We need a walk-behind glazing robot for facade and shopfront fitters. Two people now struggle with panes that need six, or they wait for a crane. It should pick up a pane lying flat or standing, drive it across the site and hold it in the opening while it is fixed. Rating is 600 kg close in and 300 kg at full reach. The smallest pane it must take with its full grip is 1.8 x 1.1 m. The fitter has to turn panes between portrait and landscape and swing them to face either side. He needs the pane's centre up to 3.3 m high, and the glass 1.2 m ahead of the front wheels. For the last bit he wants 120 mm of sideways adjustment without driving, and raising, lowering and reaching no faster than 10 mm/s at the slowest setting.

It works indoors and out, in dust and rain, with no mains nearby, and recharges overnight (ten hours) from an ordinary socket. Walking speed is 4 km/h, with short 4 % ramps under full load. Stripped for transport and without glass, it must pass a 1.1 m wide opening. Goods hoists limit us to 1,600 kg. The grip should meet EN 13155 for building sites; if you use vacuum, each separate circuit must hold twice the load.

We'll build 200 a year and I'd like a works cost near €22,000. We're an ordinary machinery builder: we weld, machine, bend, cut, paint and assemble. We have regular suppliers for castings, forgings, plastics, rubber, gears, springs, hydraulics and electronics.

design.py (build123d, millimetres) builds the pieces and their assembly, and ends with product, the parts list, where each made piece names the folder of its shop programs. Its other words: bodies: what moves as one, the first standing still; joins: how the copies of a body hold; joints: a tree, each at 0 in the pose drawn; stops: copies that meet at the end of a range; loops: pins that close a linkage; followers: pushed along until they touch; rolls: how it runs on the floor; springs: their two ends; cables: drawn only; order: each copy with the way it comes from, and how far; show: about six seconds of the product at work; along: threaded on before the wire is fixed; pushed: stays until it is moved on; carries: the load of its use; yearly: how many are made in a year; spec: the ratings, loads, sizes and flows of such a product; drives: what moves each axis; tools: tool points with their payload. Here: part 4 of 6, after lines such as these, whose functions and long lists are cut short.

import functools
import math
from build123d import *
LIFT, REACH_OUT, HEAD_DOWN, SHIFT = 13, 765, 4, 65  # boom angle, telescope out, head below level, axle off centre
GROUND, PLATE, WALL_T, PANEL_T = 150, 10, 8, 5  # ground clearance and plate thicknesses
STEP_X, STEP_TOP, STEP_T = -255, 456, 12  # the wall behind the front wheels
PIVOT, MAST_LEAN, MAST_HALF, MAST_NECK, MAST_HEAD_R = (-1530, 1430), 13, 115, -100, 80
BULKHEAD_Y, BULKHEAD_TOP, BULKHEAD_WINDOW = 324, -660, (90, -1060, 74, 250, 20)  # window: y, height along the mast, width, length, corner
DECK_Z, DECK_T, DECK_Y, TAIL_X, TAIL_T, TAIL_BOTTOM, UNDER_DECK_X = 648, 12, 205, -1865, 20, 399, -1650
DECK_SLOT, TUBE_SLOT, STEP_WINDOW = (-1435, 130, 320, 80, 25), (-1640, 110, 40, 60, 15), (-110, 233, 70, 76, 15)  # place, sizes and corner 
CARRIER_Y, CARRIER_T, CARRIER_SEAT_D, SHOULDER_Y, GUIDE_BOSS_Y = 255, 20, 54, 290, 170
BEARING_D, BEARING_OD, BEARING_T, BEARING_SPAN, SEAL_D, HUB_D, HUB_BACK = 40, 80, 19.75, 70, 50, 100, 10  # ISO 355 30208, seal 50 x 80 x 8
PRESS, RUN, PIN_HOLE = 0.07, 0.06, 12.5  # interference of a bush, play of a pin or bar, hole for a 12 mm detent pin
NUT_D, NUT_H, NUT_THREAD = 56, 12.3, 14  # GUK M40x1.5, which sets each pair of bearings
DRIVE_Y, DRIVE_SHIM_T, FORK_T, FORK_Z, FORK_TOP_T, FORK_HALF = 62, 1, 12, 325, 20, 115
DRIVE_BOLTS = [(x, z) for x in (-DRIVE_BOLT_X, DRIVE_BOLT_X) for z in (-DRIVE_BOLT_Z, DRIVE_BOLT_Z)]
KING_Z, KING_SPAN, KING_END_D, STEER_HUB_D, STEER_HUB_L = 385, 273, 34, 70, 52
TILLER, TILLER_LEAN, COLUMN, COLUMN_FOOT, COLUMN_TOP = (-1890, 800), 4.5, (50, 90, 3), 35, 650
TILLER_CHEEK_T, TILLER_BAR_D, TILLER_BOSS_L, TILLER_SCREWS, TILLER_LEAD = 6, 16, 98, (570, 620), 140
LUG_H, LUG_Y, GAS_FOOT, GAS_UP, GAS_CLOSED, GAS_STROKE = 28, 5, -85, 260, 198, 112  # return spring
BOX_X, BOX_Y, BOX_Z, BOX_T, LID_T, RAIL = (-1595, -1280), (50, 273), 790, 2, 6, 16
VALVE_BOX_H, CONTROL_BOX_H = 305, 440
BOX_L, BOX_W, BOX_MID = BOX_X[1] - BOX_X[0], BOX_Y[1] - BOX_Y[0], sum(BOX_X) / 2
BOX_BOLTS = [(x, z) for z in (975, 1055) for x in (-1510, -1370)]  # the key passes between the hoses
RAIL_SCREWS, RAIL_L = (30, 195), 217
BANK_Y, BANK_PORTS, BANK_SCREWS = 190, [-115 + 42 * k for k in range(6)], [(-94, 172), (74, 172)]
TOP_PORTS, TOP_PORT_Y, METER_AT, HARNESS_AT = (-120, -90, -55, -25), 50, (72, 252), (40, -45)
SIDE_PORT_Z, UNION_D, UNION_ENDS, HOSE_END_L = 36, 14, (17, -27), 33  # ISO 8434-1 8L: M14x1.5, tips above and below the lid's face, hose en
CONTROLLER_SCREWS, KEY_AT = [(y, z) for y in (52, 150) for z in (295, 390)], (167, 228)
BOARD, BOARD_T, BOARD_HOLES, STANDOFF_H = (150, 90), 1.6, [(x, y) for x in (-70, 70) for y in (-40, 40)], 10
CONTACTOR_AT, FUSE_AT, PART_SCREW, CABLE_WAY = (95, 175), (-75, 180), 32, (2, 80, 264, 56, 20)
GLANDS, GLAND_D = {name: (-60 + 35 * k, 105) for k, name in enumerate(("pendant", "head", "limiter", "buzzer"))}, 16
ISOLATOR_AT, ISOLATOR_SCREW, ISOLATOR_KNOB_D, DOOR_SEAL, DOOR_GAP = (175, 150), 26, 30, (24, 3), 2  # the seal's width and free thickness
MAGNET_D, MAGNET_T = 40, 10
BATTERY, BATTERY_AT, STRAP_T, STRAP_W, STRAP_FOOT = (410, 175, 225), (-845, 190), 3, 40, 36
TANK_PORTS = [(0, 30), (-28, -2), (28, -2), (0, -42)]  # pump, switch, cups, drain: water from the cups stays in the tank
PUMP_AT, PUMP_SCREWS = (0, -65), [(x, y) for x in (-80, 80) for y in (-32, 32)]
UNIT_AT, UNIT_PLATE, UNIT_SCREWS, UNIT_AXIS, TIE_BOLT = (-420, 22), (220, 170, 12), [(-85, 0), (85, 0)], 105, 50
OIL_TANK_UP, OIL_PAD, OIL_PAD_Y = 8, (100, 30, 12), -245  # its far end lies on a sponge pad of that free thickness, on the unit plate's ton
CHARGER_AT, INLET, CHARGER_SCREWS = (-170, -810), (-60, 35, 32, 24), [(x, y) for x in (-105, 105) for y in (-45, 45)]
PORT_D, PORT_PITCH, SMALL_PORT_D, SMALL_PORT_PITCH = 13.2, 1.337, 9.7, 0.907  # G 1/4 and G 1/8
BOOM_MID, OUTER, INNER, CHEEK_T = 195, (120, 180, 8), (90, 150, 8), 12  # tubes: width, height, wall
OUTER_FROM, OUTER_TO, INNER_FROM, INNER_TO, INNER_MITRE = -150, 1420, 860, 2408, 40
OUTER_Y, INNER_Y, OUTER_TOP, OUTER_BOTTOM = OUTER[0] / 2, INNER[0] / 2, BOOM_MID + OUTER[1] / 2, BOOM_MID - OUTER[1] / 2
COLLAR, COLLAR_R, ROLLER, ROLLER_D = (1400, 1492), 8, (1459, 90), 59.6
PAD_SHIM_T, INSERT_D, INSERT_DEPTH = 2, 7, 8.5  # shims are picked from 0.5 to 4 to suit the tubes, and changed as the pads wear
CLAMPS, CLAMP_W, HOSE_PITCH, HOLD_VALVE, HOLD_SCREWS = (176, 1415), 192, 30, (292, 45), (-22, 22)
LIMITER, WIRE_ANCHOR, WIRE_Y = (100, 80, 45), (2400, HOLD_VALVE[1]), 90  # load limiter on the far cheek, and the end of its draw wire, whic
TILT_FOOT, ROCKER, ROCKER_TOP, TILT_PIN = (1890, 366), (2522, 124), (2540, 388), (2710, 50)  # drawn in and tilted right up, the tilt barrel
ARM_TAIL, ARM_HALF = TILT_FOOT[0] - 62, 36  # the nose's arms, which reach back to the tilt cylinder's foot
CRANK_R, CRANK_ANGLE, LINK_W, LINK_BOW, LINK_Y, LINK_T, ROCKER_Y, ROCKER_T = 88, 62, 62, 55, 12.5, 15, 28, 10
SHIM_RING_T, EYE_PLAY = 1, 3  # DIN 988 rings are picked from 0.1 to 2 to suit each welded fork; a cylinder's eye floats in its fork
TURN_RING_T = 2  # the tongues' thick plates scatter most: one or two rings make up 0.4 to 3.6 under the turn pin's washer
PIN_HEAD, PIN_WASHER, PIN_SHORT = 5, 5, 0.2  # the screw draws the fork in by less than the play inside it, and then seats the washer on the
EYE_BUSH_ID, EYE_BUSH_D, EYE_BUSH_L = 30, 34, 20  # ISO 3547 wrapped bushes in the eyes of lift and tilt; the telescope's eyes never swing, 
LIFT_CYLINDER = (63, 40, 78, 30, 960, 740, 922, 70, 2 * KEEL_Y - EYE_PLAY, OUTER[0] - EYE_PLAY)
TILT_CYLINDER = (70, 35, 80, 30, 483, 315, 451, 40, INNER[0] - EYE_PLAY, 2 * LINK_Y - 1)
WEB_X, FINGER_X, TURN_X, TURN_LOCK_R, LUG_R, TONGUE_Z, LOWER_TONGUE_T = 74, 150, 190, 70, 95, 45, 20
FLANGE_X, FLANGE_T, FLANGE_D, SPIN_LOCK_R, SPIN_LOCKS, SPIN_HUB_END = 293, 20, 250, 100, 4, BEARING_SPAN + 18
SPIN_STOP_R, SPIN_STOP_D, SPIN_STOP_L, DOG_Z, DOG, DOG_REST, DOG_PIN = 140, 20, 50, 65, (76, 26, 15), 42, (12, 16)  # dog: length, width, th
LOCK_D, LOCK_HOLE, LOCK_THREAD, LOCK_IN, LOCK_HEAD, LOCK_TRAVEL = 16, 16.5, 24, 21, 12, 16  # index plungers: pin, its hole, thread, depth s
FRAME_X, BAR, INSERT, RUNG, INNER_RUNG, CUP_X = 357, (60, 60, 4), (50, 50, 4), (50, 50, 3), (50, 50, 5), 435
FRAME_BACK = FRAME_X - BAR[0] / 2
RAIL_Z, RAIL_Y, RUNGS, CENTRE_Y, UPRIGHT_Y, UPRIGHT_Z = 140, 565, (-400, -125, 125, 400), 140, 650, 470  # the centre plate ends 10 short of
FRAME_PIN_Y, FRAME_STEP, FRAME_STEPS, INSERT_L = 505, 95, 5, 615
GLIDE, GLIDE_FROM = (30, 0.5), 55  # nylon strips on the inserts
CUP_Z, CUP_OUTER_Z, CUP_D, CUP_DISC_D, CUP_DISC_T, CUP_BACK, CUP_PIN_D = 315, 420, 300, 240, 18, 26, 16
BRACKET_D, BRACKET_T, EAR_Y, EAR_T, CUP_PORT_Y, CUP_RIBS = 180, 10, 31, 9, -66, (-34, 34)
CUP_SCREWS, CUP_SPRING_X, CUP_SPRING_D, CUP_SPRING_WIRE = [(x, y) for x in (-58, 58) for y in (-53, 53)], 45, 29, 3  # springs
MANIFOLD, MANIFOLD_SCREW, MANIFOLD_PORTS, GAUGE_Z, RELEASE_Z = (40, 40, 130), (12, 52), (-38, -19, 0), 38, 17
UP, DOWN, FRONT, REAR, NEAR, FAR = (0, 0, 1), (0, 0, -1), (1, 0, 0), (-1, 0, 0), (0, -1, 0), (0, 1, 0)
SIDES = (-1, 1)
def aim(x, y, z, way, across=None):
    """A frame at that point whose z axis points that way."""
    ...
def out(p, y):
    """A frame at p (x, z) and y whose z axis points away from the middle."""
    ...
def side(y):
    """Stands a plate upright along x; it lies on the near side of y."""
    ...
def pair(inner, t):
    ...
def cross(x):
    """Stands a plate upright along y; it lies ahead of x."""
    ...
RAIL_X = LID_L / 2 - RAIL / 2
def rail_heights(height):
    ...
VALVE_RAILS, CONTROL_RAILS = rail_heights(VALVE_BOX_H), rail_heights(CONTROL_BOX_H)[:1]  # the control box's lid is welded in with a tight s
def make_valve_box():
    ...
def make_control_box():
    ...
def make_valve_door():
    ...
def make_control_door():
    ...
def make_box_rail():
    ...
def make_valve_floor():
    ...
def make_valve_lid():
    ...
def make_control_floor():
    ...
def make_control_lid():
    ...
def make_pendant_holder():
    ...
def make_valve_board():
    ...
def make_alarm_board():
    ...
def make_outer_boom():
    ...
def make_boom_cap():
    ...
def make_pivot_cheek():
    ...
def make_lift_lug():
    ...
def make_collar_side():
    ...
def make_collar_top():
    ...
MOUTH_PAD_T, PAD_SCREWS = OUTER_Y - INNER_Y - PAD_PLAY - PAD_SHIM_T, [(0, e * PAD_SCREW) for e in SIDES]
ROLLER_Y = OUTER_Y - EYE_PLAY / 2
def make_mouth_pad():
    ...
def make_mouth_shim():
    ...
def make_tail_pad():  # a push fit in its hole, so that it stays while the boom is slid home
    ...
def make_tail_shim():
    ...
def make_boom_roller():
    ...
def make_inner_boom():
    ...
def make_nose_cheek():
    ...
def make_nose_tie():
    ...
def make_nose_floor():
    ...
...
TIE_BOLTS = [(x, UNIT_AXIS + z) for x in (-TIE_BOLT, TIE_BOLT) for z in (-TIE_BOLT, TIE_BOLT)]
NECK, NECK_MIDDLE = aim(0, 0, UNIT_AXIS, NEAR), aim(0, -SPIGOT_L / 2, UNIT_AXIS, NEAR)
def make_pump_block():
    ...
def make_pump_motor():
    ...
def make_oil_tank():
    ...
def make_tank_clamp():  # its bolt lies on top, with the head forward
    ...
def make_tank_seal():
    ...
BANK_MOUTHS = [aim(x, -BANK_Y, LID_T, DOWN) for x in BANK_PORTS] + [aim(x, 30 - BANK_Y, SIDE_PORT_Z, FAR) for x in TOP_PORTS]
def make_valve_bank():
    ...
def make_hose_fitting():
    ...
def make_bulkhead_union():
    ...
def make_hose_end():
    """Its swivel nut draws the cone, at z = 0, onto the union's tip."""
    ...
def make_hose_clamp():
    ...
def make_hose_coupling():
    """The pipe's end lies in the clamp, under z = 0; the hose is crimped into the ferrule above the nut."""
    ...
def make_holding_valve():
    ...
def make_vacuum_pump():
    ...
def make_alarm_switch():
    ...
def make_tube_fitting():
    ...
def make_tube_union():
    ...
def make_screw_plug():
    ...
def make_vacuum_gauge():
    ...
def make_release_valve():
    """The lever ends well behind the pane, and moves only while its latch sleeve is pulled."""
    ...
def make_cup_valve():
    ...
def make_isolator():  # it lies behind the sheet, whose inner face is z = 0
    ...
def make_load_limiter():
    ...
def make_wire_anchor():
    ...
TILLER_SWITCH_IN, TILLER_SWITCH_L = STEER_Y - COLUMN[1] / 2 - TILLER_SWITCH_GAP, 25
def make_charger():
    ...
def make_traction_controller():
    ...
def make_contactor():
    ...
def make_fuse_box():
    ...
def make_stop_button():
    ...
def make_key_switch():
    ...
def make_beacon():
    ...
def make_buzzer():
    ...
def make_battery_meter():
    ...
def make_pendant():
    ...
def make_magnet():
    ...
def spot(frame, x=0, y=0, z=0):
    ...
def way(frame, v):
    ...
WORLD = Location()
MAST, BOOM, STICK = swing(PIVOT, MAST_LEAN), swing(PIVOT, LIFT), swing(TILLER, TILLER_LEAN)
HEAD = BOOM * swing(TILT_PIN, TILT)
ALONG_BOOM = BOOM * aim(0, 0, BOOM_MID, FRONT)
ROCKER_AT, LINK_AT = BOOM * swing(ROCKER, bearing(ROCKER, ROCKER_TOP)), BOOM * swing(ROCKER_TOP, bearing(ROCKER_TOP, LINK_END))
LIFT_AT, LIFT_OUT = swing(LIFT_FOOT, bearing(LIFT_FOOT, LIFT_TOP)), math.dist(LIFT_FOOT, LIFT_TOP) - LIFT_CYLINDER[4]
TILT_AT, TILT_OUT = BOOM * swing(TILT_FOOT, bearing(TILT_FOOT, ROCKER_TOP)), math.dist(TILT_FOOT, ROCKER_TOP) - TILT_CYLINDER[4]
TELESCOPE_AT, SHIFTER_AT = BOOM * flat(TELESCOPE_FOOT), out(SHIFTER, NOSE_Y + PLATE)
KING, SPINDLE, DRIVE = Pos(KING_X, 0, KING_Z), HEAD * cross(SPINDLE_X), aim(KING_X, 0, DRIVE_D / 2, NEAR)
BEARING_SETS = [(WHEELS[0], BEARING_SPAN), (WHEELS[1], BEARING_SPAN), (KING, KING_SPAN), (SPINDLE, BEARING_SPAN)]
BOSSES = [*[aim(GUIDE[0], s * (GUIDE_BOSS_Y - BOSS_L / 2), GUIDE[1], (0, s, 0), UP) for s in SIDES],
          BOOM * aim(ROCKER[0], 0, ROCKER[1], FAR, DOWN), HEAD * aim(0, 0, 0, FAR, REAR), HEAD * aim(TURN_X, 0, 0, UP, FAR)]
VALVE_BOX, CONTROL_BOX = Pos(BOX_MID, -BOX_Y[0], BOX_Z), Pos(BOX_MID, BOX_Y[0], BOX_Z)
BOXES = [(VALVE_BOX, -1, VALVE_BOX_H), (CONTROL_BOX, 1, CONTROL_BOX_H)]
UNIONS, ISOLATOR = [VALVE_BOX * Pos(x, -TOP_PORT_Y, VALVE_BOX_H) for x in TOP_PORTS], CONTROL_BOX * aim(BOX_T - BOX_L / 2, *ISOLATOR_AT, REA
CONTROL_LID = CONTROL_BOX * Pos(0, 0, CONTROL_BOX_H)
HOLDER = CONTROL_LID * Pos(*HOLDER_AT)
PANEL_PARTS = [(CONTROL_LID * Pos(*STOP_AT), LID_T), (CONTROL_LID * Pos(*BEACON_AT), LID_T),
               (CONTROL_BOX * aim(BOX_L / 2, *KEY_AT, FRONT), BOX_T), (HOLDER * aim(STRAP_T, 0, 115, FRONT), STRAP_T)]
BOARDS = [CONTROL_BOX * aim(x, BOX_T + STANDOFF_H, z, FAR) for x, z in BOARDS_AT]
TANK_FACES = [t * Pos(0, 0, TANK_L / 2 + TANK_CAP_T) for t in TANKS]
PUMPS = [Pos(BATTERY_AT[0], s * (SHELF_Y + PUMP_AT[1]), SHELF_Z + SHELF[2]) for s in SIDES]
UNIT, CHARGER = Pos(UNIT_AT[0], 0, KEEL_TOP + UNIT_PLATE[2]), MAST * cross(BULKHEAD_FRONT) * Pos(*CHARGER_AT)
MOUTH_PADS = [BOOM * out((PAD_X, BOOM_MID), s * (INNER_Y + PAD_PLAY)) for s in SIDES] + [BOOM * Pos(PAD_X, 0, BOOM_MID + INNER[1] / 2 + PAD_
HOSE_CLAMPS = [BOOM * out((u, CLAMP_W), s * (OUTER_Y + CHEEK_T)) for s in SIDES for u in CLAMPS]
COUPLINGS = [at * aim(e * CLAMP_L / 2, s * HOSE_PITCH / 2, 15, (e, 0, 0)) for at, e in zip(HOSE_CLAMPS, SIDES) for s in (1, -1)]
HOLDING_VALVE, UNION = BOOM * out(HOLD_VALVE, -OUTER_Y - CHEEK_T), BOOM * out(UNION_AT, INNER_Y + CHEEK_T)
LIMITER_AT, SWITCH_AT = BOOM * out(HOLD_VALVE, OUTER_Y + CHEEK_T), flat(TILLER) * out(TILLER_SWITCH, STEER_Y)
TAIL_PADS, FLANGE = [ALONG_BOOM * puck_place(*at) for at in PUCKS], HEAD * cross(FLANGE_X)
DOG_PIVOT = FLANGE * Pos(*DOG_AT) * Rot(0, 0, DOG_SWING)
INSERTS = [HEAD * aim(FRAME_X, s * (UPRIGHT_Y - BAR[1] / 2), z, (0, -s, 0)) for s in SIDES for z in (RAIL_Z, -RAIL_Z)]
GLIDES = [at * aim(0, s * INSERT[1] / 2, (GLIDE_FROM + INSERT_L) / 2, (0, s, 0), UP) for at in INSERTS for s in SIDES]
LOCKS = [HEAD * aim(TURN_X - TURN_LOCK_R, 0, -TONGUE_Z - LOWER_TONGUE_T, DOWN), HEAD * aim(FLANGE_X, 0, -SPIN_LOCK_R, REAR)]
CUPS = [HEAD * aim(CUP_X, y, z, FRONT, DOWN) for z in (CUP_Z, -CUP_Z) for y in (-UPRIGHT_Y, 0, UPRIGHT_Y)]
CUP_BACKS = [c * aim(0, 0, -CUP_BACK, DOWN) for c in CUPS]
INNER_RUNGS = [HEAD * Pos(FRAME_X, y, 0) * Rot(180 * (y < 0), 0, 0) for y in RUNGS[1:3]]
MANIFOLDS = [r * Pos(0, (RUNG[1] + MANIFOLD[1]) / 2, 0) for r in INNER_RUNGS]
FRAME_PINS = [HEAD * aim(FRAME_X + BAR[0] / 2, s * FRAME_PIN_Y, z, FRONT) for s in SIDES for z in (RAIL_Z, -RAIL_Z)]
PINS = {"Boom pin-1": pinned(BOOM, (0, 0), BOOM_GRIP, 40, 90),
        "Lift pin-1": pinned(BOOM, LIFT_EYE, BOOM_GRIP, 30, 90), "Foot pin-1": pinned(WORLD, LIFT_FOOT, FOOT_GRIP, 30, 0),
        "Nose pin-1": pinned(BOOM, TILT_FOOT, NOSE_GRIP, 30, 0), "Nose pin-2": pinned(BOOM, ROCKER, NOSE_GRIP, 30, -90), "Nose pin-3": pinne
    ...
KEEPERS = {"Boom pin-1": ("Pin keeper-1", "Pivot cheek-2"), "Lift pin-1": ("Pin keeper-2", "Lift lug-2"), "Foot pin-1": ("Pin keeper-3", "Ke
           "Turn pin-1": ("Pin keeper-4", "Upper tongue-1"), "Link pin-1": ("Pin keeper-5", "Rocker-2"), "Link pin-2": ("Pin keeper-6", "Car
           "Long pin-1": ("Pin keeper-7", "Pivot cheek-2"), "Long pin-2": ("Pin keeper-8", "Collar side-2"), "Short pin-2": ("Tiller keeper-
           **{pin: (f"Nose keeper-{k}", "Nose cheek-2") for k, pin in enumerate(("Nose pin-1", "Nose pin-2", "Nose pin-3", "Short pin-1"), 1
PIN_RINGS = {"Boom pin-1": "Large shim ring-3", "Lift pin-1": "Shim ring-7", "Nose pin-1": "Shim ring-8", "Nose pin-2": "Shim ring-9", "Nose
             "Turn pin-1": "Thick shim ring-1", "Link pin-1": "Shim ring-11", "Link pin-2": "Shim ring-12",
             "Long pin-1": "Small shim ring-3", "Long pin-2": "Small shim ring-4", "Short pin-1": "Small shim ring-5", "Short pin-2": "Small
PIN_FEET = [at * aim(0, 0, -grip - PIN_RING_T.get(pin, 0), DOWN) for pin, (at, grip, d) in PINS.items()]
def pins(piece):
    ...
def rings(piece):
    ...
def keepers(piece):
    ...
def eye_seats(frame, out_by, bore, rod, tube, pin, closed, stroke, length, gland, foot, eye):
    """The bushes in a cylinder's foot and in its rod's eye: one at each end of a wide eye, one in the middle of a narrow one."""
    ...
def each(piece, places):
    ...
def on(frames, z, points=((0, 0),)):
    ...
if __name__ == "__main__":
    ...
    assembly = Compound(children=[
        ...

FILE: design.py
        *each(make_screw_plug(), on(TANK_FACES, 0, TANK_PORTS[3:])),  # Drain plug
        *each(make_vacuum_pump(), PUMPS),  # Vacuum pump
        *each(make_cap_screw(6, 10), on(PUMPS, 4, PUMP_SCREWS)),  # Pump screw
        UNIT * make_pump_block(),  # Pump block-1
        UNIT * make_pump_motor(),  # Pump motor-1
        UNIT * make_oil_tank(),  # Oil tank-1
        UNIT * NECK_MIDDLE * make_tank_seal(),  # Tank seal-1
        UNIT * NECK_MIDDLE * make_tank_clamp(),  # Tank clamp-1
        UNIT * Pos(0, OIL_PAD_Y, 0) * make_strip(*OIL_PAD),  # Tank pad-1
        *each(make_cap_screw(6, 25), [UNIT * out(at, 88) for at in TIE_BOLTS]),  # Tie bolt
        *each(make_hexagon_bolt(10, 20), on([UNIT * Pos(0, UNIT_AT[1])], 8, UNIT_SCREWS)),  # Unit bolt
        CHARGER * make_charger(),  # Charger-1
        *each(make_cap_screw(6, 10), on([CHARGER], 3, CHARGER_SCREWS)),  # Charger screw

        VALVE_BOX * make_valve_box(),  # Valve box-1
        CONTROL_BOX * make_control_box(),  # Control box-1
        VALVE_BOX * make_valve_floor(),  # Valve floor-1
        VALVE_BOX * Pos(0, 0, VALVE_BOX_H - LID_T) * make_valve_lid(),  # Valve lid-1
        CONTROL_BOX * make_control_floor(),  # Control floor-1
        CONTROL_LID * Pos(0, 0, -LID_T) * make_control_lid(),  # Control lid-1
        VALVE_BOX * side(-BOX_W) * make_valve_door(),  # Valve door-1
        CONTROL_BOX * side(BOX_W + DOOR_GAP + BOX_T) * make_control_door(),  # Control door-1
        CONTROL_BOX * side(BOX_W + DOOR_GAP) * make_door_seal(),  # Door seal-1
        *each(make_box_rail(), [b * aim(e * RAIL_X, s * BOX_W, z, (0, -s, 0)) for b, s, h in BOXES for z in rail_heights(h) for e in SIDES]),  # Box rail
        *each(make_button_screw(6, 12), [b * aim(e * BOX_L / 2, s * y, z, (e, 0, 0)) for (b, s, h), rails in zip(BOXES, (VALVE_RAILS, CONTROL_RAILS))
                                         for e in SIDES for z in rails for y in RAIL_SCREWS]),  # Rail screw
        *each(make_button_screw(6, 12), [b * out((e * RAIL_X, z), s * (BOX_W + gap + BOX_T)) for (b, s, h), gap in zip(BOXES, (0, DOOR_GAP)) for z in rail_heights(h) for e in SIDES]),  # Door screw
        *each(make_cap_screw(8, 12), [out(p, s * (BOX_Y[0] + BOX_T)) for s in SIDES for p in BOX_BOLTS]),  # Box screw
        VALVE_BOX * make_valve_bank(),  # Valve bank-1
        *each(make_cap_screw(8, 16), [VALVE_BOX * aim(x, -y, 0, DOWN) for x, y in BANK_SCREWS]),  # Bank screw
        *each(make_hose_fitting(), [VALVE_BOX * at for at in BANK_MOUTHS]),  # Hose fitting
        *each(make_bulkhead_union(), UNIONS),  # Bulkhead union
        *each(make_nut(19, UNION_D, 6), on(UNIONS, -LID_T - 6)),  # Union nut
        *each(make_hose_end(), [u * aim(0, 0, z, v) for z, v in zip(UNION_ENDS, (UP, DOWN)) for u in UNIONS]),  # Hose end
        VALVE_BOX * aim(BOX_L / 2, -METER_AT[0], METER_AT[1], FRONT) * make_battery_meter(),  # Battery meter-1
        CONTROL_BOX * make_traction_controller(),  # Traction controller-1
        *each(make_button_screw(6, 12), [CONTROL_BOX * aim(BOX_L / 2, y, z, FRONT) for y, z in CONTROLLER_SCREWS]),  # Controller screw
        CONTROL_BOX * Pos(*CONTACTOR_AT, LID_T) * make_contactor(),  # Contactor-1
        CONTROL_BOX * Pos(*FUSE_AT, LID_T) * make_fuse_box(),  # Fuse box-1
        ISOLATOR * make_isolator(),  # Isolator-1
        *each(make_button_screw(6, 12), on([ISOLATOR], BOX_T, [(e * ISOLATOR_SCREW, 0) for e in SIDES])),  # Isolator screw
        *each(make_cap_screw(6, 10), [CONTROL_BOX * Pos(x + e * PART_SCREW, y, LID_T + 4) for x, y in (CONTACTOR_AT, FUSE_AT) for e in SIDES]),  # Part screw
        *each(make_standoff(), on(BOARDS, -BOX_T - STANDOFF_H, BOARD_HOLES)),  # Standoff
        BOARDS[0] * make_valve_board(),  # Valve board-1
        BOARDS[1] * make_alarm_board(),  # Alarm board-1
        *each(make_button_screw(3, 8), on(BOARDS, BOARD_T, BOARD_HOLES)),  # Board screw
        PANEL_PARTS[0][0] * make_stop_button(),  # Stop button-1
        PANEL_PARTS[1][0] * make_beacon(),  # Beacon-1
        PANEL_PARTS[2][0] * make_key_switch(),  # Key switch-1
        PANEL_PARTS[3][0] * make_buzzer(),  # Buzzer-1
        *each(make_nut(27, 22, 5), [at * aim(0, 0, -t, DOWN) for at, t in PANEL_PARTS]),  # Panel nut
        *each(make_cable_gland(), on([CONTROL_LID], 0, GLANDS.values())),  # Cable gland
        VALVE_BOX * Pos(*HARNESS_AT) * make_grommet(20, LID_T),  # Lead grommet-1
        STICK * aim(COLUMN[0] / 2 - COLUMN[2], 0, TILLER_LEAD, FRONT) * make_grommet(20, COLUMN[2]),  # Tiller grommet-1
        *each(make_edge_trim(*BULKHEAD_WINDOW[2:], WALL_T), on([MAST * cross(MAST_HALF)], 0, [(s * BULKHEAD_WINDOW[0], BULKHEAD_WINDOW[1]) for s in SIDES])),  # Bulkhead trim
        *each(make_edge_trim(*DECK_SLOT[2:], DECK_T), on([WORLD], DECK_Z - DECK_T, [(DECK_SLOT[0], s * DECK_SLOT[1]) for s in SIDES])),  # Deck trim
        Pos(*TUBE_SLOT[:2], DECK_Z - DECK_T) * make_edge_trim(*TUBE_SLOT[2:], DECK_T),  # Tube trim-1
        cross(STEP_X - STEP_T) * Pos(*STEP_WINDOW[:2]) * make_edge_trim(*STEP_WINDOW[2:], STEP_T),  # Wall trim-1
        CONTROL_BOX * aim(*CABLE_WAY[:2], LID_T, DOWN) * make_edge_trim(*CABLE_WAY[2:], LID_T),  # Box trim-1
        HOLDER * make_pendant_holder(),  # Pendant holder-1
        *each(make_button_screw(6, 10), on([HOLDER], STRAP_T, [(-25, e * 22) for e in SIDES])),  # Holder screw
        HOLDER * Pos(0, 0, 135) * make_pendant(),  # Pendant-1
        HOLDER * aim(-MAGNET_T, 0, 180, FRONT) * make_magnet(),  # Pendant magnet-1

        LIFT_AT * make_lift_barrel(),  # Lift barrel-1
        LIFT_AT * Pos(LIFT_OUT, 0, 0) * make_lift_rod(),  # Lift rod-1
        ALONG_BOOM * make_outer_boom(),  # Outer boom-1
        ALONG_BOOM * Pos(0, 0, OUTER_FROM - WALL_T) * make_boom_cap(),  # Boom cap-1
        *each(make_pivot_cheek(), [BOOM * at for at in pair(OUTER_Y, CHEEK_T)]),  # Pivot cheek
        *each(make_lift_lug(), [BOOM * at for at in pair(OUTER_Y, CHEEK_T)]),  # Lift lug
        *each(make_collar_side(), [BOOM * at for at in pair(OUTER_Y, CHEEK_T)]),  # Collar side
        BOOM * Pos(0, 0, OUTER_TOP) * make_collar_top(),  # Collar top-1
        *each(make_mouth_pad(), MOUTH_PADS),  # Mouth pad
        *each(make_plain_ring(INSERT_D, 6, -6, 0), on(MOUTH_PADS, MOUTH_PAD_T, PAD_SCREWS)),  # Pad insert
        *each(make_mouth_shim(), on(MOUTH_PADS, MOUTH_PAD_T)),  # Mouth shim
        *each(make_button_screw(6, 20), on(MOUTH_PADS, MOUTH_PAD_T + PAD_SHIM_T + CHEEK_T, PAD_SCREWS)),  # Pad screw
        BOOM * aim(ROLLER[0], 0, ROLLER[1], FAR) * make_boom_roller(),  # Boom roller-1
        *each(make_ring(23, 20.06, 20), [BOOM * out(ROLLER, s * (ROLLER_Y - 21)) for s in SIDES]),  # Roller bush
        *each(make_plain_ring(28, 20, 0, SHIM_RING_T), [BOOM * out(ROLLER, s * ROLLER_Y) for s in SIDES] + rings("Small")),  # Small shim ring
        *each(make_hose_clamp(), HOSE_CLAMPS),  # Hose clamp

        *each(make_hose_coupling(), COUPLINGS),  # Hose coupling
        *each(make_cap_screw(6, 40), on(HOSE_CLAMPS, 30)),  # Clamp screw
        HOLDING_VALVE * make_holding_valve(),  # Holding valve-1
        *each(make_cap_screw(6, 50), on([HOLDING_VALVE], 40, [(0, y) for y in HOLD_SCREWS])),  # Valve screw
        LIMITER_AT * make_load_limiter(),  # Load limiter-1
        *each(make_cap_screw(6, 55), on([LIMITER_AT], LIMITER[2], [(0, y) for y in HOLD_SCREWS])),  # Limiter screw
        TELESCOPE_AT * make_telescope_barrel(),  # Telescope barrel-1
        TELESCOPE_AT * Pos(REACH_OUT, 0, 0) * make_telescope_rod(),  # Telescope rod-1
        ALONG_BOOM * make_inner_boom(),  # Inner boom-1
        *each(make_tail_shim(), TAIL_PADS),  # Tail shim
        *each(make_tail_pad(), on(TAIL_PADS, PAD_SHIM_T)),  # Tail pad
        *each(make_nose_cheek(), [BOOM * at for at in pair(INNER_Y, CHEEK_T)]),  # Nose cheek
        BOOM * make_nose_floor(),  # Nose floor-1
        BOOM * aim(ARM_TAIL, 0, TILT_FOOT[1], FRONT) * make_nose_tie(),  # Nose tie-1
        BOOM * out(WIRE_ANCHOR, INNER_Y + CHEEK_T) * make_wire_anchor(),  # Wire anchor-1
        UNION * make_tube_union(),  # Tube union-1
        UNION * Pos(0, 0, 20) * make_cap_screw(6, 30),  # Union screw-1
        TILT_AT * make_tilt_barrel(),  # Tilt barrel-1
        TILT_AT * Pos(TILT_OUT, 0, 0) * make_tilt_rod(),  # Tilt rod-1
        *each(make_rocker(), [ROCKER_AT * at for at in pair(ROCKER_Y, ROCKER_T)]),  # Rocker
        *each(make_curved_link(), [LINK_AT * at for at in pair(LINK_Y, LINK_T)]),  # Curved link
        LINK_AT * side(LINK_Y) * make_link_web(),  # Link web-1
        *each(make_ring(34, 30.06, LINK_T), [LINK_AT * at * Pos(x, 0, 0) for at in pair(LINK_Y, LINK_T) for x in (0, LINK_L)]),  # Link bush
        *each(make_carrier_cheek(), [HEAD * at for at in pair(ROCKER_Y, ROCKER_T)]),  # Carrier cheek
        HEAD * cross(WEB_X) * make_carrier_web(),  # Carrier web-1
        HEAD * Pos(0, 0, TONGUE_Z) * make_upper_tongue(),  # Upper tongue-1
        HEAD * Pos(0, 0, -TONGUE_Z - LOWER_TONGUE_T) * make_lower_tongue(),  # Lower tongue-1
        *each(make_turn_lug(), [HEAD * Pos(TURN_X, 0, z) for z in (ROCKER_Y, -ROCKER_Y - CHEEK_T)]),  # Turn lug
        FLANGE * make_rotation_flange(),  # Rotation flange-1
        *each(make_rotation_stop(), on([FLANGE], FLANGE_T, DOG_POSTS) + [HEAD * aim(FRAME_BACK, 0, -SPIN_STOP_R, FRONT)]),  # Rotation stop
        DOG_PIVOT * Pos(0, 0, -(DOG_PIN[1] + DOG[2]) / 2) * make_stop_dog(),  # Stop dog-1
        DOG_PIVOT * aim(0, 0, -DOG_PIN[1], DOWN) * make_shoulder_screw(*DOG_PIN, 10, 16),  # Dog screw-1
        SPINDLE * make_spindle(),  # Spindle-1
        *each(make_lock_body(), LOCKS),  # Lock body
        *each(make_lock_plunger(), LOCKS),  # Lock plunger
        *each(make_boom_pin(), pins("Boom")),  # Boom pin
        *each(make_lift_pin(), pins("Lift")),  # Lift pin
        *each(make_foot_pin(), pins("Foot")),  # Foot pin
        *each(make_nose_pin(), pins("Nose")),  # Nose pin
        *each(make_turn_pin(), pins("Turn")),  # Turn pin
        *each(make_plain_ring(42, 30, 0, TURN_RING_T), rings("Thick")),  # Thick shim ring
        *each(make_link_pin(), pins("Link")),  # Link pin
        *each(make_long_pin(), pins("Long")),  # Long pin
        *each(make_short_pin(), pins("Short")),  # Short pin
        *each(make_pin_keeper(), keepers("Pin")),  # Pin keeper
        *each(make_pin_keeper(), keepers("Nose")),  # Nose keeper
        *each(make_pin_keeper(), keepers("Tiller")),  # Tiller keeper
        *each(make_ring(EYE_BUSH_D + PRESS, EYE_BUSH_ID + RUN, EYE_BUSH_L), eye_seats(LIFT_AT, LIFT_OUT, *LIFT_CYLINDER) + eye_seats(TILT_AT, TILT_OUT, *TILT_CYLINDER)),  # Eye bush
        *each(make_large_pin_washer(), PIN_FEET[:1]),  # Large pin washer
        *each(make_pin_washer(), PIN_FEET[1:9]),  # Pin washer
        *each(make_small_pin_washer(), PIN_FEET[9:]),  # Small pin washer
        *each(make_sunk_screw(8, 20), on(PIN_FEET, PIN_WASHER)),  # Pin screw

        SPINDLE * make_rotation_hub(),  # Rotation hub-1
        SPINDLE * Pos(0, 0, SPIN_HUB_END) * make_end_cover(),  # End cover-1
        HEAD * cross(FRAME_BACK - CHEEK_T) * make_centre_plate(),  # Centre plate-1
        *each(make_frame_rail(), [HEAD * aim(FRAME_X, 0, z, FAR) for z in (RAIL_Z, -RAIL_Z)]),  # Frame rail
        *each(make_rung(), [HEAD * Pos(FRAME_X, y, 0) for y in RUNGS[::3]]),  # Rung
        *each(make_inner_rung(), INNER_RUNGS),  # Inner rung
        *each(make_middle_upright(), [HEAD * aim(FRAME_X, 0, 0, v) for v in (UP, DOWN)]),  # Middle upright
        *each(make_outer_upright(), [HEAD * Pos(FRAME_X, s * UPRIGHT_Y, 0) for s in SIDES]),  # Outer upright
        *each(make_frame_insert(), INSERTS),  # Frame insert
        *each(make_strip(INSERT_L - GLIDE_FROM, *GLIDE), GLIDES),  # Glide strip
        *each(make_detent_pin(BAR[0]), FRAME_PINS),  # Frame pin
        *each(make_manifold(), MANIFOLDS),  # Manifold
        *each(make_cap_screw(5, 45), [m * aim(MANIFOLD_SCREW[0], MANIFOLD[1] / 2, e * MANIFOLD_SCREW[1], FAR) for m in MANIFOLDS for e in SIDES]),  # Manifold screw
        *each(make_alarm_switch(), on(MANIFOLDS, MANIFOLD[2] / 2)),  # Alarm switch
        *each(make_release_valve(), [m * aim(0, MANIFOLD[1] / 2, RELEASE_Z, FAR) for m in MANIFOLDS]),  # Release valve
        *each(make_vacuum_gauge(), [m * aim(-MANIFOLD[0] / 2, 0, GAUGE_Z, REAR) for m in MANIFOLDS]),  # Vacuum gauge
        *each(make_tube_fitting(), [m * aim(-MANIFOLD[0] / 2, 0, z, REAR) for m in MANIFOLDS for z in MANIFOLD_PORTS]),  # Tube fitting
        *each(make_cup_pad(), CUPS),  # Cup pad
        *each(make_cup_disc(), on(CUPS, -CUP_BACK)),  # Cup disc
        *each(make_cup_bracket(), CUP_BACKS),  # Cup bracket
        *each(make_cap_screw(6, 20), on(CUP_BACKS, BRACKET_T, CUP_SCREWS)),  # Cup screw
        *each(make_cup_valve(), on(CUP_BACKS, 0, [(0, -CUP_PORT_Y)])),  # Cup valve
        *each(make_cup_spring(), on(CUP_BACKS, 0, [(e * CUP_SPRING_X, 0) for e in SIDES])),  # Cup spring
        *each(make_shoulder_screw(CUP_PIN_D, 2 * (EAR_Y + EAR_T), 12, 18), [c * out((0, CUP_PIN_Z), -EAR_Y - EAR_T) for c in CUPS]),  # Cup pin
        *each(make_nut(18, 12, 12), [c * out((0, CUP_PIN_Z), EAR_Y + EAR_T) for c in CUPS]),  # Cup nut
    ])


# ================================================================ product
S355, S235, SHEET, C45, PIN_STEEL, BRONZE, ALU, ACETAL = "structural steel S355", "mild steel S235", "steel DC01", "steel C45", "alloy steel 42CrMo4", "phosphor bronze", "aluminium 6061-T6", "acetal (POM)"
GREEN, BLACK, CHARCOAL, ZINC = "#55b043 paint", "#1d1e20 paint", "#303134 paint", "zinc steel"


def made(material, finish, names, **more):
    return {n: {"folder": n.lower().replace(" ", "_"), "material": material, "finish": finish, **more} for n in names.split(", ")}


def unit(what, material, finish, grams, *threads):
    return {"bought": what, "material": material, "finish": finish, "grams": grams, **({"threads": list(threads)} if threads else {})}


def male(d, pitch, length, top=0):
    return {"male": True, "d": d, "pitch": pitch, "from": [0, 0, top], "to": [0, 0, -length]}


def female(d, pitch, depth, at=WORLD):
    return {"male": False, "d": d, "pitch": pitch, "from": spot(at), "to": spot(at, z=-depth)}


def nut_thread(frame, span):
    return {"male": True, "d": BEARING_D, "pitch": 1.5, "from": spot(frame, z=span - 3), "to": spot(frame, z=span + NUT_THREAD)}


def c(piece, *numbers):
    return [f"{piece}-{k}" for k in numbers]


def n(piece, last, first=1):
    return c(piece, *range(first, last + 1))


def ones(names):
    return [f"{piece}-1" for piece in names.split(", ")]


def join(how, a, others):
    return [[a, b, how] for b in others]


def paired(how, firsts, seconds):
    return [[a, b, how] for a, b in zip(firsts, seconds, strict=True)]


def twice(copies):
    return [copy for copy in copies for _ in range(2)]


def put(copies, toward=None, travel=300, frame=WORLD):
    copies = [copies] if isinstance(copies, str) else copies
    return {"put": copies, "from": way(frame, toward), "travel": travel} if toward else {"put": copies}


def led(copies, *moves, frame=WORLD):
    return {"put": [copies] if isinstance(copies, str) else copies, "path": [way(frame, m) for m in moves]}


def flanks(piece, each_side=1, travel=300, first=1):
    """The near copies from the near side, then the far ones from the far side."""
    return [put(n(piece, first + (k + 1) * each_side - 1, first + k * each_side), v, travel) for k, v in enumerate((NEAR, FAR))]


def group(name, *steps):
    return {"group": name, "steps": list(steps)}


def hinge(name, parent, child, frame, axis, span=None, **more):
    return {"name": name, "type": "hinge", "on": parent, "moves": child, "at": spot(frame), "axis": way(frame, axis), **({"range": list(span)} if span else {}), **more}


def slide(name, parent, child, frame, axis, span, **more):
    return {**hinge(name, parent, child, frame, axis, span, **more), "type": "slide"}


PIN_WASHERS = ["Large pin washer-1", *n("Pin washer", 8), *n("Small pin washer", 4)]
PIN_SETS = {pin: [KEEPERS[pin][0], pin, *([PIN_RINGS[pin]] if pin in PIN_RINGS else []), washer, screw] for pin, washer, screw in zip(PINS, PIN_WASHERS, n("Pin screw", len(PINS)))}


def pin_in(pin, travel=250):
    at = PINS[pin][0]
    return [put(pin, UP, travel, at), *[put(copy, DOWN, 60, at) for copy in PIN_SETS[pin][2:]]]


def bushed(cylinder, bushes):
    """Near and far bushes take turns in the list."""
    return group(f"{cylinder.lower()} cylinder", put(ones(f"{cylinder} barrel, {cylinder} rod")), put(bushes[::2], NEAR, 60), put(bushes[1::2], FAR, 60))


def bearings_in(k, travel=120):
    frame = BEARING_SETS[k][0]
    return [put([f"Bearing cup-{2 * k + 1}", f"Bearing cone-{2 * k + 1}"], DOWN, travel, frame), put([f"Bearing cup-{2 * k + 2}", f"Bearing cone-{2 * k + 2}"], UP, travel, frame),
            put(f"Shaft seal-{k + 1}", DOWN, travel, frame)]


def bushes_in(k):
    """Into the boss of the rocker, the carrier or the wrist."""
    return [put(f"Bush-{2 * k - 1}", DOWN, 60, BOSSES[k]), put(f"Bush-{2 * k}", UP, 60, BOSSES[k]), put(f"Grease nipple-{k + 1}", FRONT, 25, BOSSES[k]),
            put(f"Shim ring-{2 * k - 3}", DOWN, 60, BOSSES[k]), put(f"Shim ring-{2 * k - 2}", UP, 60, BOSSES[k])]


def lock_in(k):
    return put([f"Lock body-{k}", f"Lock plunger-{k}"], UP, 200, LOCKS[k - 1])


def box_screws(first, count):
    return [put(n("Rail screw", first + (k + 1) * count - 1, first + k * count), v, 60) for k, v in enumerate((REAR, FRONT))]


HANDS = ("near", "far")
DRIVE_UNIT = "drive wheel unit 300 x 100, 24 V 1200 W motor with Hall sensor, 1:32 gearbox and spring brake 24 V 25 W"
TILLER_UNIT = "tiller head 24 V with butterfly throttle, belly button and creep speed buttons"
CASTOR_UNIT, WHEEL_UNIT = "heavy-duty swivel castor 100 x 40 polyurethane, 125 high, plate 100 x 80, 400 kg", "solid tyre 4.00-8 on a steel rim, 6 holes on 140"
LIFT_UNIT = "hydraulic cylinder 63/40 x 740, cross tubes bored 34 H7, counterbalance valve, a 4 to 20 mA pressure transducer on each side of the piston, 180 bar"
TELESCOPE_UNIT = "hydraulic cylinder 50/35 x 770, cross tubes for 20 mm pins, 180 bar"
TILT_UNIT = "hydraulic cylinder 70/35 x 315, cross tubes bored 34 H7, dual counterbalance valve, 180 bar"
SHIFT_UNIT, GAS_UNIT = "hydraulic cylinder 40/25 x 150, front flange, 180 bar", "gas spring 8/20 x 112, eyes 10, 450 N"
BEARING_UNIT, LOCK_UNIT = "taper roller bearing 30208, 40 x 80 x 19.75", "index plunger M24x2 with hexagon collar, hardened pin 16, travel 16, with rest position"
BRIGHT_SCREWS = "Hood screw, Rail screw, Door screw, Controller screw, Clamp screw, Valve screw, Pin screw, Castor screw, Tiller screw".split(", ")
G14, G18, M22 = (PORT_D, PORT_PITCH), (SMALL_PORT_D, SMALL_PORT_PITCH), male(22, 1, 16)

PIECES = {
    **made(S355, GREEN, "Outrigger socket, Rear floor, Front floor, Keel, Sill, Front wall, Near nose side, Far nose side, Nose plate, Axle tube, Boss, Mast side, Mast strip, Mast boss, "
           "Bulkhead, Unit plate, Shelf post, Outrigger, Castor pad, Switch pad, "
           "Outer boom, Boom cap, Pivot cheek, Lift lug, Collar side, Collar top, Rocker, Curved link, Link web, Carrier cheek, Carrier web, Upper tongue, Lower tongue, Turn lug, "
           "Rotation flange, Rotation stop, Stop dog, Rotation hub, Centre plate, Frame rail, Rung, Inner rung, Middle upright, Outer upright, Frame insert"),
    **made(S235, GREEN, "Side panel, Hood filler, Outrigger cap, Battery stop"),
    **{name: {"folder": "pin_keeper", "material": S355, "finish": finish} for name, finish in (("Pin keeper", GREEN), ("Nose keeper", CHARCOAL), ("Tiller keeper", BLACK))},
    **made(S355, CHARCOAL, "Rear side, Tail plate, Deck, Under deck, Kingpin housing, Steering stop, Near axle plate, Far axle plate, Inner boom, Nose cheek, Nose floor, Nose tie, Wheel hub"),
    **made(S355, BLACK, "Fork top, Fork side, Steering hub, Steering plate, Tiller cheek, Tiller stop, Spring lug, Tiller column, Tiller boss"),
    **made(S355, BLACK, "Kingpin", threads=[nut_thread(WORLD, KING_SPAN)]),
    **made(S355, GREEN, "Spindle", threads=[nut_thread(WORLD, BEARING_SPAN)]),
    **made(S235, CHARCOAL, "Side weight, Tail weight"),
    **made(S235, BLACK, "Valve floor, Valve lid, Control floor, Control lid, Box rail, Pendant holder, Battery strap, Shelf, Tank saddle, Tank tube, Tank end, Tank head"),
    **made(SHEET, BLACK, "Valve box, Control box, Valve door, Control door"),
    **made("galvanised steel DX51D", ZINC, "Drive shim, Mouth shim, Tail shim"),
    **made("ABS", "#23262c plastic", "Hood"),
    **made("hardened shaft steel", "chrome", "Axle", threads=[nut_thread(aim(0, 0, s * SHOULDER_Y, (0, 0, s)), BEARING_SPAN) for s in SIDES]),
    **made("hardened shaft steel", "chrome", "Guide bar"),
    **made(PIN_STEEL, ZINC, "Boom pin, Lift pin, Foot pin, Nose pin, Turn pin, Link pin, Long pin, Short pin"),
    **made(C45, ZINC, "Large pin washer, Pin washer, Small pin washer, Boom roller"),
    **made(BRONZE, "bronze", "Axle bush, Bush, Mast bush"),
    **made(ACETAL, "black plastic", "Mouth pad, Tail pad"),
    **made(ALU, "aluminium", "Hub cap, Cup disc"),
    **made(ALU, GREEN, "Manifold"),
    **made("aluminium A356", "aluminium", "Cup bracket"),
    **made("rubber NBR", "black rubber", "Cup pad"),
    **made("spring steel", ZINC, "Cup spring"),
    **made("FR4", "green", "Valve board, Alarm board"),
    # every screw goes in with medium-strength thread locker, and every port thread with sealant
    **{name: {"bought": size, **({"finish": ZINC} if name in BRIGHT_SCREWS else {})} for size, names in {
        "ISO7380 M5x10": "Hood screw", "ISO10642 M12x40": "Axle plate screw", "ISO7380 M8x20": "Shift screw", "ISO4017 M12x25": "Wheel bolt",
        "ISO4762 M10x25": "Drive screw", "ISO7380 M6x16": "Tiller screw", "ISO4762 M8x12": "Strap screw, Box screw", "ISO4762 M8x16": "Shelf screw, Bank screw",
        "ISO4762 M6x10": "Pump screw, Charger screw, Part screw", "ISO4017 M10x20": "Unit bolt", "ISO7380 M6x12": "Rail screw, Door screw, Controller screw, Isolator screw", "STANDOFF M3x12": "Standoff",
        "ISO7380 M3x8": "Board screw", "ISO7380 M6x10": "Holder screw", "ISO7380 M6x20": "Pad screw", "ISO4762 M6x40": "Clamp screw", "ISO4762 M6x50": "Valve screw",
        "ISO10642 M8x20": "Pin screw", "ISO4762 M5x45": "Manifold screw", "ISO4762 M6x20": "Cup screw",
        "ISO7380 M8x12": "Castor screw", "ISO4762 M6x25": "Tie bolt", "ORING 90x3.55": "Tank seal", "ISO4762 M6x30": "Union screw", "MAGNET 40x10": "Pendant magnet",
        "ISO4762 M6x55": "Limiter screw", "INSERT M6x6": "Pad insert", "GLAND M16": "Cable gland"}.items() for name in names.split(", ")},
    "Weight bolt": unit("countersunk socket screw M20 x 120, 10.9", "steel", ZINC, 320, male(20, 2.5, 120, -60)),
    "Gas spring screw": unit("shoulder screw 10 x 10, M8", "steel", ZINC, 20, male(8, 1.25, 2 * LUG_Y + PLATE, -2 * LUG_Y)),
    "Dog screw": unit("shoulder screw ISO 7379 12 x 16, M10", "steel", ZINC, 38, male(10, 1.5, DOG_PIN[1] + 16, -DOG_PIN[1])),
    "Cup pin": unit("shoulder screw ISO 7379 16 x 80, M12", "steel", ZINC, 175, male(12, 1.75, 2 * (EAR_Y + EAR_T) + 18, -2 * (EAR_Y + EAR_T))),
    "Cup nut": unit("nylon-insert lock nut M12", "steel", ZINC, 16, female(12, 1.75, 12, Pos(0, 0, 12))),
    "Shim ring": unit("shim ring 30 x 42 x 1, steel, DIN 988", "steel", "steel", 5),
    "Thick shim ring": unit("shim ring 30 x 42 x 2, steel, DIN 988", "steel", "steel", 11),
    "Large shim ring": unit("shim ring 40 x 50 x 1, steel, DIN 988", "steel", "steel", 6),
    "Small shim ring": unit("shim ring 20 x 28 x 1, steel, DIN 988", "steel", "steel", 2),
    "Glide strip": unit("self-adhesive glide strip 30 x 0.5, oil-filled nylon, 560 long", "PA6", "black plastic", 10),
    "Strap pad": unit("self-adhesive EPDM sponge strip 40 x 6, 360 long", "foam", "black rubber", 13),
    "Side pad": unit("self-adhesive EPDM sponge strip 24 x 3, 150 long", "foam", "black rubber", 2),
    "Door seal": unit("self-adhesive EPDM sponge strip 24 x 3, 1420 long", "foam", "black rubber", 15),
    "Panel nut": unit("panel nut M22x1", "brass", "nickel", 8, female(22, 1, 5, Pos(0, 0, 5))),
    "Bearing nut": unit("self-locking slotted nut GUK M40x1.5", "steel", ZINC, 105, female(BEARING_D, 1.5, NUT_H, Pos(0, 0, NUT_H))),
    "Steering pin": unit("slotted spring pin ISO 8752 10 x 60, heavy duty, 70 kN", "spring steel", "oiled spring steel", 22),
    "Outrigger pin": unit("detent pin 12 x 80 with ring", "steel", ZINC, 100),
    "Frame pin": unit("detent pin 12 x 60 with ring", "steel", ZINC, 82),
    "Grease nipple": unit("grease nipple M6x1", "steel", ZINC, 3, male(6, 1, 5.5)),
    "Lock body": unit(LOCK_UNIT, "steel", ZINC, 105, male(LOCK_THREAD, 2, LOCK_IN)),
    "Lock plunger": unit(LOCK_UNIT, "steel pin with a PA6 knob", "black plastic", 135),
    "Bearing cup": unit(BEARING_UNIT, "bearing steel 100Cr6", "ground steel", 139),
    "Bearing cone": unit(BEARING_UNIT, "bearing steel 100Cr6", "ground steel", 281),
    "Shaft seal": unit("shaft seal 50 x 80 x 8, NBR", "rubber NBR", "black rubber", 42),
    "Kingpin seal": unit("shaft seal 60 x 80 x 8, NBR", "rubber NBR", "black rubber", 32),
    "Axle wiper": unit("rod wiper 60 x 68 x 6, NBR", "rubber NBR", "black rubber", 9),
    "Link bush": unit("wrapped composite bush 30 x 34 x 15", "steel, lined with bronze and PTFE", "bronze", 23),
    "Eye bush": unit("wrapped composite bush 30 x 34 x 20, runs dry, 140 MPa", "steel, lined with bronze and PTFE", "bronze", 30),
    "Roller bush": unit("wrapped composite bush 20 x 23 x 20", "steel, lined with bronze and PTFE", "bronze", 15),
    "Tiller bush": unit("flanged plain bush 20 x 23 x 21.5, flange 30", "acetal (POM)", "grey plastic", 4),
    "End cover": unit("end cover 80 x 10, NBR on a steel cup", "rubber NBR", "black rubber", 55),
    "Tyre": unit(WHEEL_UNIT, "rubber NR", "#4a4846 rubber", 12500),
    "Rim": unit(WHEEL_UNIT, "steel", CHARCOAL, 6200),
    "Castor head": unit(CASTOR_UNIT, "steel", ZINC, 290),
    "Castor fork": unit(CASTOR_UNIT, "steel", ZINC, 360),
    "Castor wheel": unit(CASTOR_UNIT, "aluminium", "aluminium", 360),
    "Castor tread": unit(CASTOR_UNIT, "TPU", "#4d3a34 rubber", 130),
    "Drive motor": unit(DRIVE_UNIT, "cast iron and copper", CHARCOAL, 23000, *[female(10, 1.5, 18, aim(x, y, s * DRIVE_Y, (0, 0, s))) for x, y in DRIVE_BOLTS for s in SIDES]),
    "Drive brake": unit(DRIVE_UNIT, "steel", ZINC, 2600),
    "Drive hub": unit(DRIVE_UNIT, "cast iron", CHARCOAL, 6000),
    "Drive tyre": unit(DRIVE_UNIT, "rubber NR", "#4a4846 rubber", 3400),
    "Tiller head": unit(TILLER_UNIT, "PA6-GF30", "#cfd2d4 plastic", 1700, *[female(6, 1, 16, aim(COLUMN[0] / 2 - COLUMN[2], 0, z, FRONT)) for z in TILLER_SCREWS]),
    "Tiller grip": unit(TILLER_UNIT, "PA6-GF30", "black plastic", 700),
    "Tiller throttle": unit(TILLER_UNIT, "PA6", "white plastic", 110),
    "Belly button": unit(TILLER_UNIT, "PA6", "red plastic", 50),
    "Tiller switch": unit("inductive proximity switch M12x1 with hexagon collar, 4 mm, normally open, 24 V 200 mA, IP67", "brass", "nickel", 30, male(12, 1, TILLER_SWITCH_IN)),
    "Outrigger switch": unit("two-wire inductive proximity switch M12x1 with hexagon collar, for flush fitting, 4 mm, normally open, 24 V 100 mA, IP67", "brass", "nickel", 30, male(12, 1, TILLER_SWITCH_IN)),
    "Gas spring barrel": unit(GAS_UNIT, "steel", BLACK, 130),
    "Gas spring rod": unit(GAS_UNIT, "steel", "chrome", 80),
    "Lift barrel": unit(LIFT_UNIT, "steel", BLACK, 16500),
    "Lift rod": unit(LIFT_UNIT, "steel, hard chromed", "chrome", 10900),
    "Telescope barrel": unit(TELESCOPE_UNIT, "steel", BLACK, 9600),
    "Telescope rod": unit(TELESCOPE_UNIT, "steel, hard chromed", "chrome", 11900),
    "Tilt barrel": unit(TILT_UNIT, "steel", BLACK, 7700),
    "Tilt rod": unit(TILT_UNIT, "steel, hard chromed", "chrome", 4000),
    "Shift barrel": unit(SHIFT_UNIT, "steel", BLACK, 2100),
    "Shift rod": unit(SHIFT_UNIT, "steel, hard chromed", "chrome", 1050, female(12, 1.75, 24, Pos(0, 0, SHIFTER_TIP))),
    "Pump block": unit("power pack centre block with gear pump 2 cm3, check valve and relief valve 160 bar", "aluminium", "aluminium", 5400, *[female(6, 1, 20, out(at, 80)) for at in TIE_BOLTS]),
    "Pump motor": unit("power pack DC motor 24 V 2000 W, 2500 rpm, with start contactor", "steel and copper", ZINC, 9800),
    "Oil tank": unit("power pack tank 10 l with breather, filled with oil", "HDPE", "white plastic", 8600),
    "Tank clamp": unit("T-bolt band clamp 98 to 106, 16 wide", "stainless steel 304", "stainless steel", 85),
    "Tank pad": unit("self-adhesive NBR sponge strip 30 x 12, 100 long", "foam", "black rubber", 6),
    "Valve bank": unit("hydraulic valve bank, three-way pressure-compensated proportional flow valve 0.1 to 5 l/min with 0 to 10 V amplifier plug, "
                       "four soft-shift 4/3 valves with throttles, 24 V 20 W coils and manual override, ten ports G1/4, 180 bar", "aluminium and steel", ZINC, 10200,
                       *[female(*G14, 16, at) for at in BANK_MOUTHS], *[female(8, 1.25, 16, aim(x, -y, LID_T, DOWN)) for x, y in BANK_SCREWS]),
    "Hose fitting": unit("hydraulic hose fitting G1/4, DN6", "steel", ZINC, 70, male(*G14, 14)),
    "Bulkhead union": unit("bulkhead union ISO 8434-1 8L, M14x1.5, 315 bar", "steel", ZINC, 52, male(UNION_D, 1.5, -UNION_ENDS[1]), male(UNION_D, 1.5, -7, UNION_ENDS[0])),
    "Union nut": unit("bulkhead lock nut M14x1.5", "steel", ZINC, 8, female(UNION_D, 1.5, 6, Pos(0, 0, 6))),
    "Hose end": unit("hydraulic hose end DKOL 8L with swivel nut M14x1.5, DN6", "steel", ZINC, 55, female(UNION_D, 1.5, 9)),
    "Hose clamp": unit("twin hose clamp 13 mm, DIN 3015-3", "aluminium", "aluminium", 120),
    "Hose coupling": unit("pipe end 12L with hose coupling and crimp ferrule DN6, 250 bar", "steel", ZINC, 110),
    "Holding valve": unit("dual load-holding valve G1/4, 180 bar, with a 75 bar port relief valve on the piston side", "aluminium", "aluminium", 620),
    "Vacuum pump": unit("diaphragm vacuum pump 24 V 60 W, 35 l/min, -85 kPa", "aluminium and steel", "aluminium", 2300),
    "Check filter": unit("vacuum check valve with filter, G1/4", "brass", "nickel", 120, male(*G14, 9)),
    "Vacuum switch": unit("vacuum switch G1/4, on at -70 kPa, off at -78 kPa, 24 V", "brass", "black plastic", 90, male(*G14, 9)),

    "Alarm switch": unit("vacuum switch G1/4, closed below -60 kPa, 24 V 0.5 A, IP65", "brass", "black plastic", 55, male(*G14, 9)),
    "Tank fitting": unit("push-in fitting G1/4, 8 mm", "brass", "nickel", 22, male(*G14, 9)),
    "Tube fitting": unit("push-in fitting G1/8, 8 mm", "brass", "nickel", 14, male(*G18, 7)),
    "Tube union": unit("twin push-in union 8 mm", "brass", "black plastic", 70),
    "Lead grommet": unit("rubber grommet for a 20 mm hole in 6 mm plate", "rubber EPDM", "black rubber", 2),
    "Tiller grommet": unit("rubber grommet for a 20 mm hole in 3 mm sheet", "rubber EPDM", "black rubber", 2),
    **{f"{place} trim": unit(f"rubber edge trim for {t} mm plate, {round(2 * (length + width) - 1.72 * r, -1):.0f} long", "rubber EPDM", "black rubber", round((length + width) / 10))
       for place, (x, y, length, width, r), t in (("Bulkhead", BULKHEAD_WINDOW, WALL_T), ("Deck", DECK_SLOT, DECK_T), ("Tube", TUBE_SLOT, DECK_T), ("Wall", STEP_WINDOW, STEP_T), ("Box", CABLE_WAY, LID_T))},
    "Drain plug": unit("screw plug G1/4", "brass", "nickel", 20, male(*G14, 9)),
    "Vacuum gauge": unit("vacuum gauge 40 mm, back entry G1/8, -100 kPa", "steel", "black plastic", 60, male(*G18, 7)),
    "Release valve": unit("3/2 hand lever valve G1/8 with a two-action latch and a 24 V contact that closes at release", "aluminium", "black plastic", 110, male(*G18, 7)),
    "Cup valve": unit("shut-off elbow G1/4, 8 mm", "brass", "nickel", 55, male(*G14, 12)),
    "Battery": unit("deep-cycle lead-acid battery 12 V 120 Ah", "lead and PP", "dark grey plastic", 37000),
    "Pole cover": unit("clip-on insulating cover for an 18 mm battery pole", "PVC", "black plastic", 14),
    "Terminal fuse": unit("battery terminal fuse 200 A 58 V, on a pole clamp with insulating cover", "PA6-GF30 and copper", "red plastic", 130),
    "Isolator": unit("battery isolator switch 24 V 250 A, IP67", "PA6-GF30 and copper", "red plastic", 380, *[female(6, 1, 12, Pos(e * ISOLATOR_SCREW, 0, 0)) for e in SIDES]),
    "Load limiter": unit("load moment limiter 24 V 3 W with boom angle sensor, 2.5 m draw wire, two 4 to 20 mA inputs and two relays that drop out on overload or fault, IP67",
                         "aluminium", "black plastic", 750),
    "Wire anchor": unit("draw wire anchor pillar M6", "stainless steel 304", "stainless steel", 19, male(6, 1, 10)),
    "Charger": unit("battery charger 24 V 18 A, double insulated, with fused mains inlet", "aluminium", "aluminium", 2400),
    "Traction controller": unit("traction controller 24 V, 90 A for an hour and 200 A for a minute, with brake output and interlock input", "aluminium", "black plastic", 1100,
                                *[female(6, 1, 12, aim(BOX_L / 2 - BOX_T, y, z, FRONT)) for y, z in CONTROLLER_SCREWS]),
    "Contactor": unit("main contactor 24 V 200 A", "PA6-GF30 and copper", "black plastic", 640),
    "Fuse box": unit("fuse box with plus and minus bars, 25 A charger fuse and three 10 A control fuses", "PA6-GF30 and copper", "black plastic", 180),
    "Stop button": unit("emergency stop button 22 mm, 24 V 10 A", "PA6", "red plastic", 60, M22),
    "Beacon": unit("LED beacon, red and green, 6 to 30 V 3 W, 22 mm stem", "PC", "orange plastic", 70, M22),
    "Key switch": unit("key switch 22 mm, 24 V 10 A", "brass", "chrome", 70, M22),
    "Buzzer": unit("alarm sounder 6 to 30 V 2 W, 22 mm stem", "ABS", "grey plastic", 110, M22),
    "Battery meter": unit("battery and hour meter 24 V, 48 x 48, snap-in", "PC", "#c8cacc plastic", 60),
    "Pendant": unit("control pendant 24 V, 8 buttons on three commons, 10k speed knob, emergency stop 3 A on its own pair, 5 m lead of 16 cores", "PA6", "black plastic", 560),
}

BODIES = {
    "axle": [*ones("Axle, Guide bar, Near axle plate, Far axle plate, Shift rod"), *n("Axle plate screw", 3), *n("Bearing cone", 4), *n("Bearing nut", 2)],
    "chassis": [*ones("Outrigger socket, Rear floor, Front floor, Front wall, Near nose side, Far nose side, Nose plate, Axle tube, Mast boss, Bulkhead, Hood filler, Tail plate, Deck, Under deck, "
                      "Kingpin housing, Unit plate, Tail weight, Hood, Shift barrel, Pump block, Pump motor, Oil tank, Tank seal, Tank clamp, Tank pad, Charger, Valve box, Control box, Valve floor, Valve lid, Control floor, "
                      "Control lid, Valve door, Control door, Valve bank, Battery meter, Traction controller, Contactor, Fuse box, Valve board, Alarm board, Stop button, Beacon, Key switch, "
                      "Buzzer, Pendant holder, Pendant, Pendant magnet, Tube trim, Wall trim, Box trim, Lead grommet, Door seal, Isolator, Terminal fuse, Kingpin seal"),
                *[copy for count, names in {
                    2: "Keel, Sill, Side panel, Boss, Mast side, Mast strip, Rear side, Steering stop, Side weight, Axle bush, Axle wiper, Bush, Mast bush, Large shim ring, Grease nipple, Battery, Battery strap, Strap pad, "
                       "Shelf, Tank tube, Tank end, Tank head, Check filter, Vacuum switch, Tank fitting, Drain plug, Vacuum pump, Unit bolt, Bank screw, Holder screw, Isolator screw, Bulkhead trim, Deck trim, Switch pad, Outrigger switch",
                    3: "Pole cover", 4: "Battery stop, Bulkhead union, Union nut, Cable gland, Tie bolt, Hood screw, Shift screw, Strap screw, Tank saddle, Charger screw, Controller screw, Part screw, Panel nut", 6: "Weight bolt",
                    8: "Shelf post, Side pad, Shelf screw, Pump screw, Box rail, Door screw, Box screw, Standoff, Board screw, Hose end", 10: "Hose fitting", 12: "Rail screw"}.items()
                  for piece in names.split(", ") for copy in n(piece, count)],
                *c("Grease nipple", 6, 7, 8), *c("Bearing cup", 5, 6), "Shaft seal-3", *PIN_SETS["Foot pin-1"]],
    **{f"{hand} wheel": [*[f"{piece}-{k}" for piece in ("Wheel hub", "Rim", "Tyre", "Hub cap", "Shaft seal")], *c("Bearing cup", 2 * k - 1, 2 * k), *n("Wheel bolt", 6 * k, 6 * k - 5)]
       for k, hand in enumerate(HANDS, 1)},
    **{f"{hand} outrigger": [*[f"{piece}-{k}" for piece in ("Outrigger", "Outrigger cap", "Castor pad", "Castor head")], *n("Castor screw", 4 * k, 4 * k - 3)] for k, hand in enumerate(HANDS, 1)},
    **{f"{hand} {body}": [f"{piece}-{k}" for piece in names.split(", ")] for k, hand in enumerate(HANDS, 1)
       for body, names in {"castor": "Castor fork", "castor wheel": "Castor wheel, Castor tread", "outrigger pin": "Outrigger pin"}.items()},
    "fork": [*ones("Kingpin, Fork top, Drive motor, Drive brake, Steering hub, Steering pin, Steering plate, Spring lug, Gas spring screw, Tiller switch"), *n("Fork side", 2), *n("Drive shim", 4), *n("Drive screw", 8),
             *c("Bearing cone", 5, 6), "Bearing nut-3", *n("Tiller cheek", 2), *n("Tiller stop", 2), *PIN_SETS["Short pin-2"]],
    "drive wheel": ones("Drive hub, Drive tyre"),
    "tiller": [*ones("Tiller column, Tiller boss, Tiller head, Tiller grip, Tiller throttle, Belly button, Tiller grommet"), *n("Tiller bush", 2), *n("Tiller screw", 2), "Spring lug-2", "Gas spring screw-2"],
    "gas barrel": ["Gas spring barrel-1"], "gas rod": ["Gas spring rod-1"],
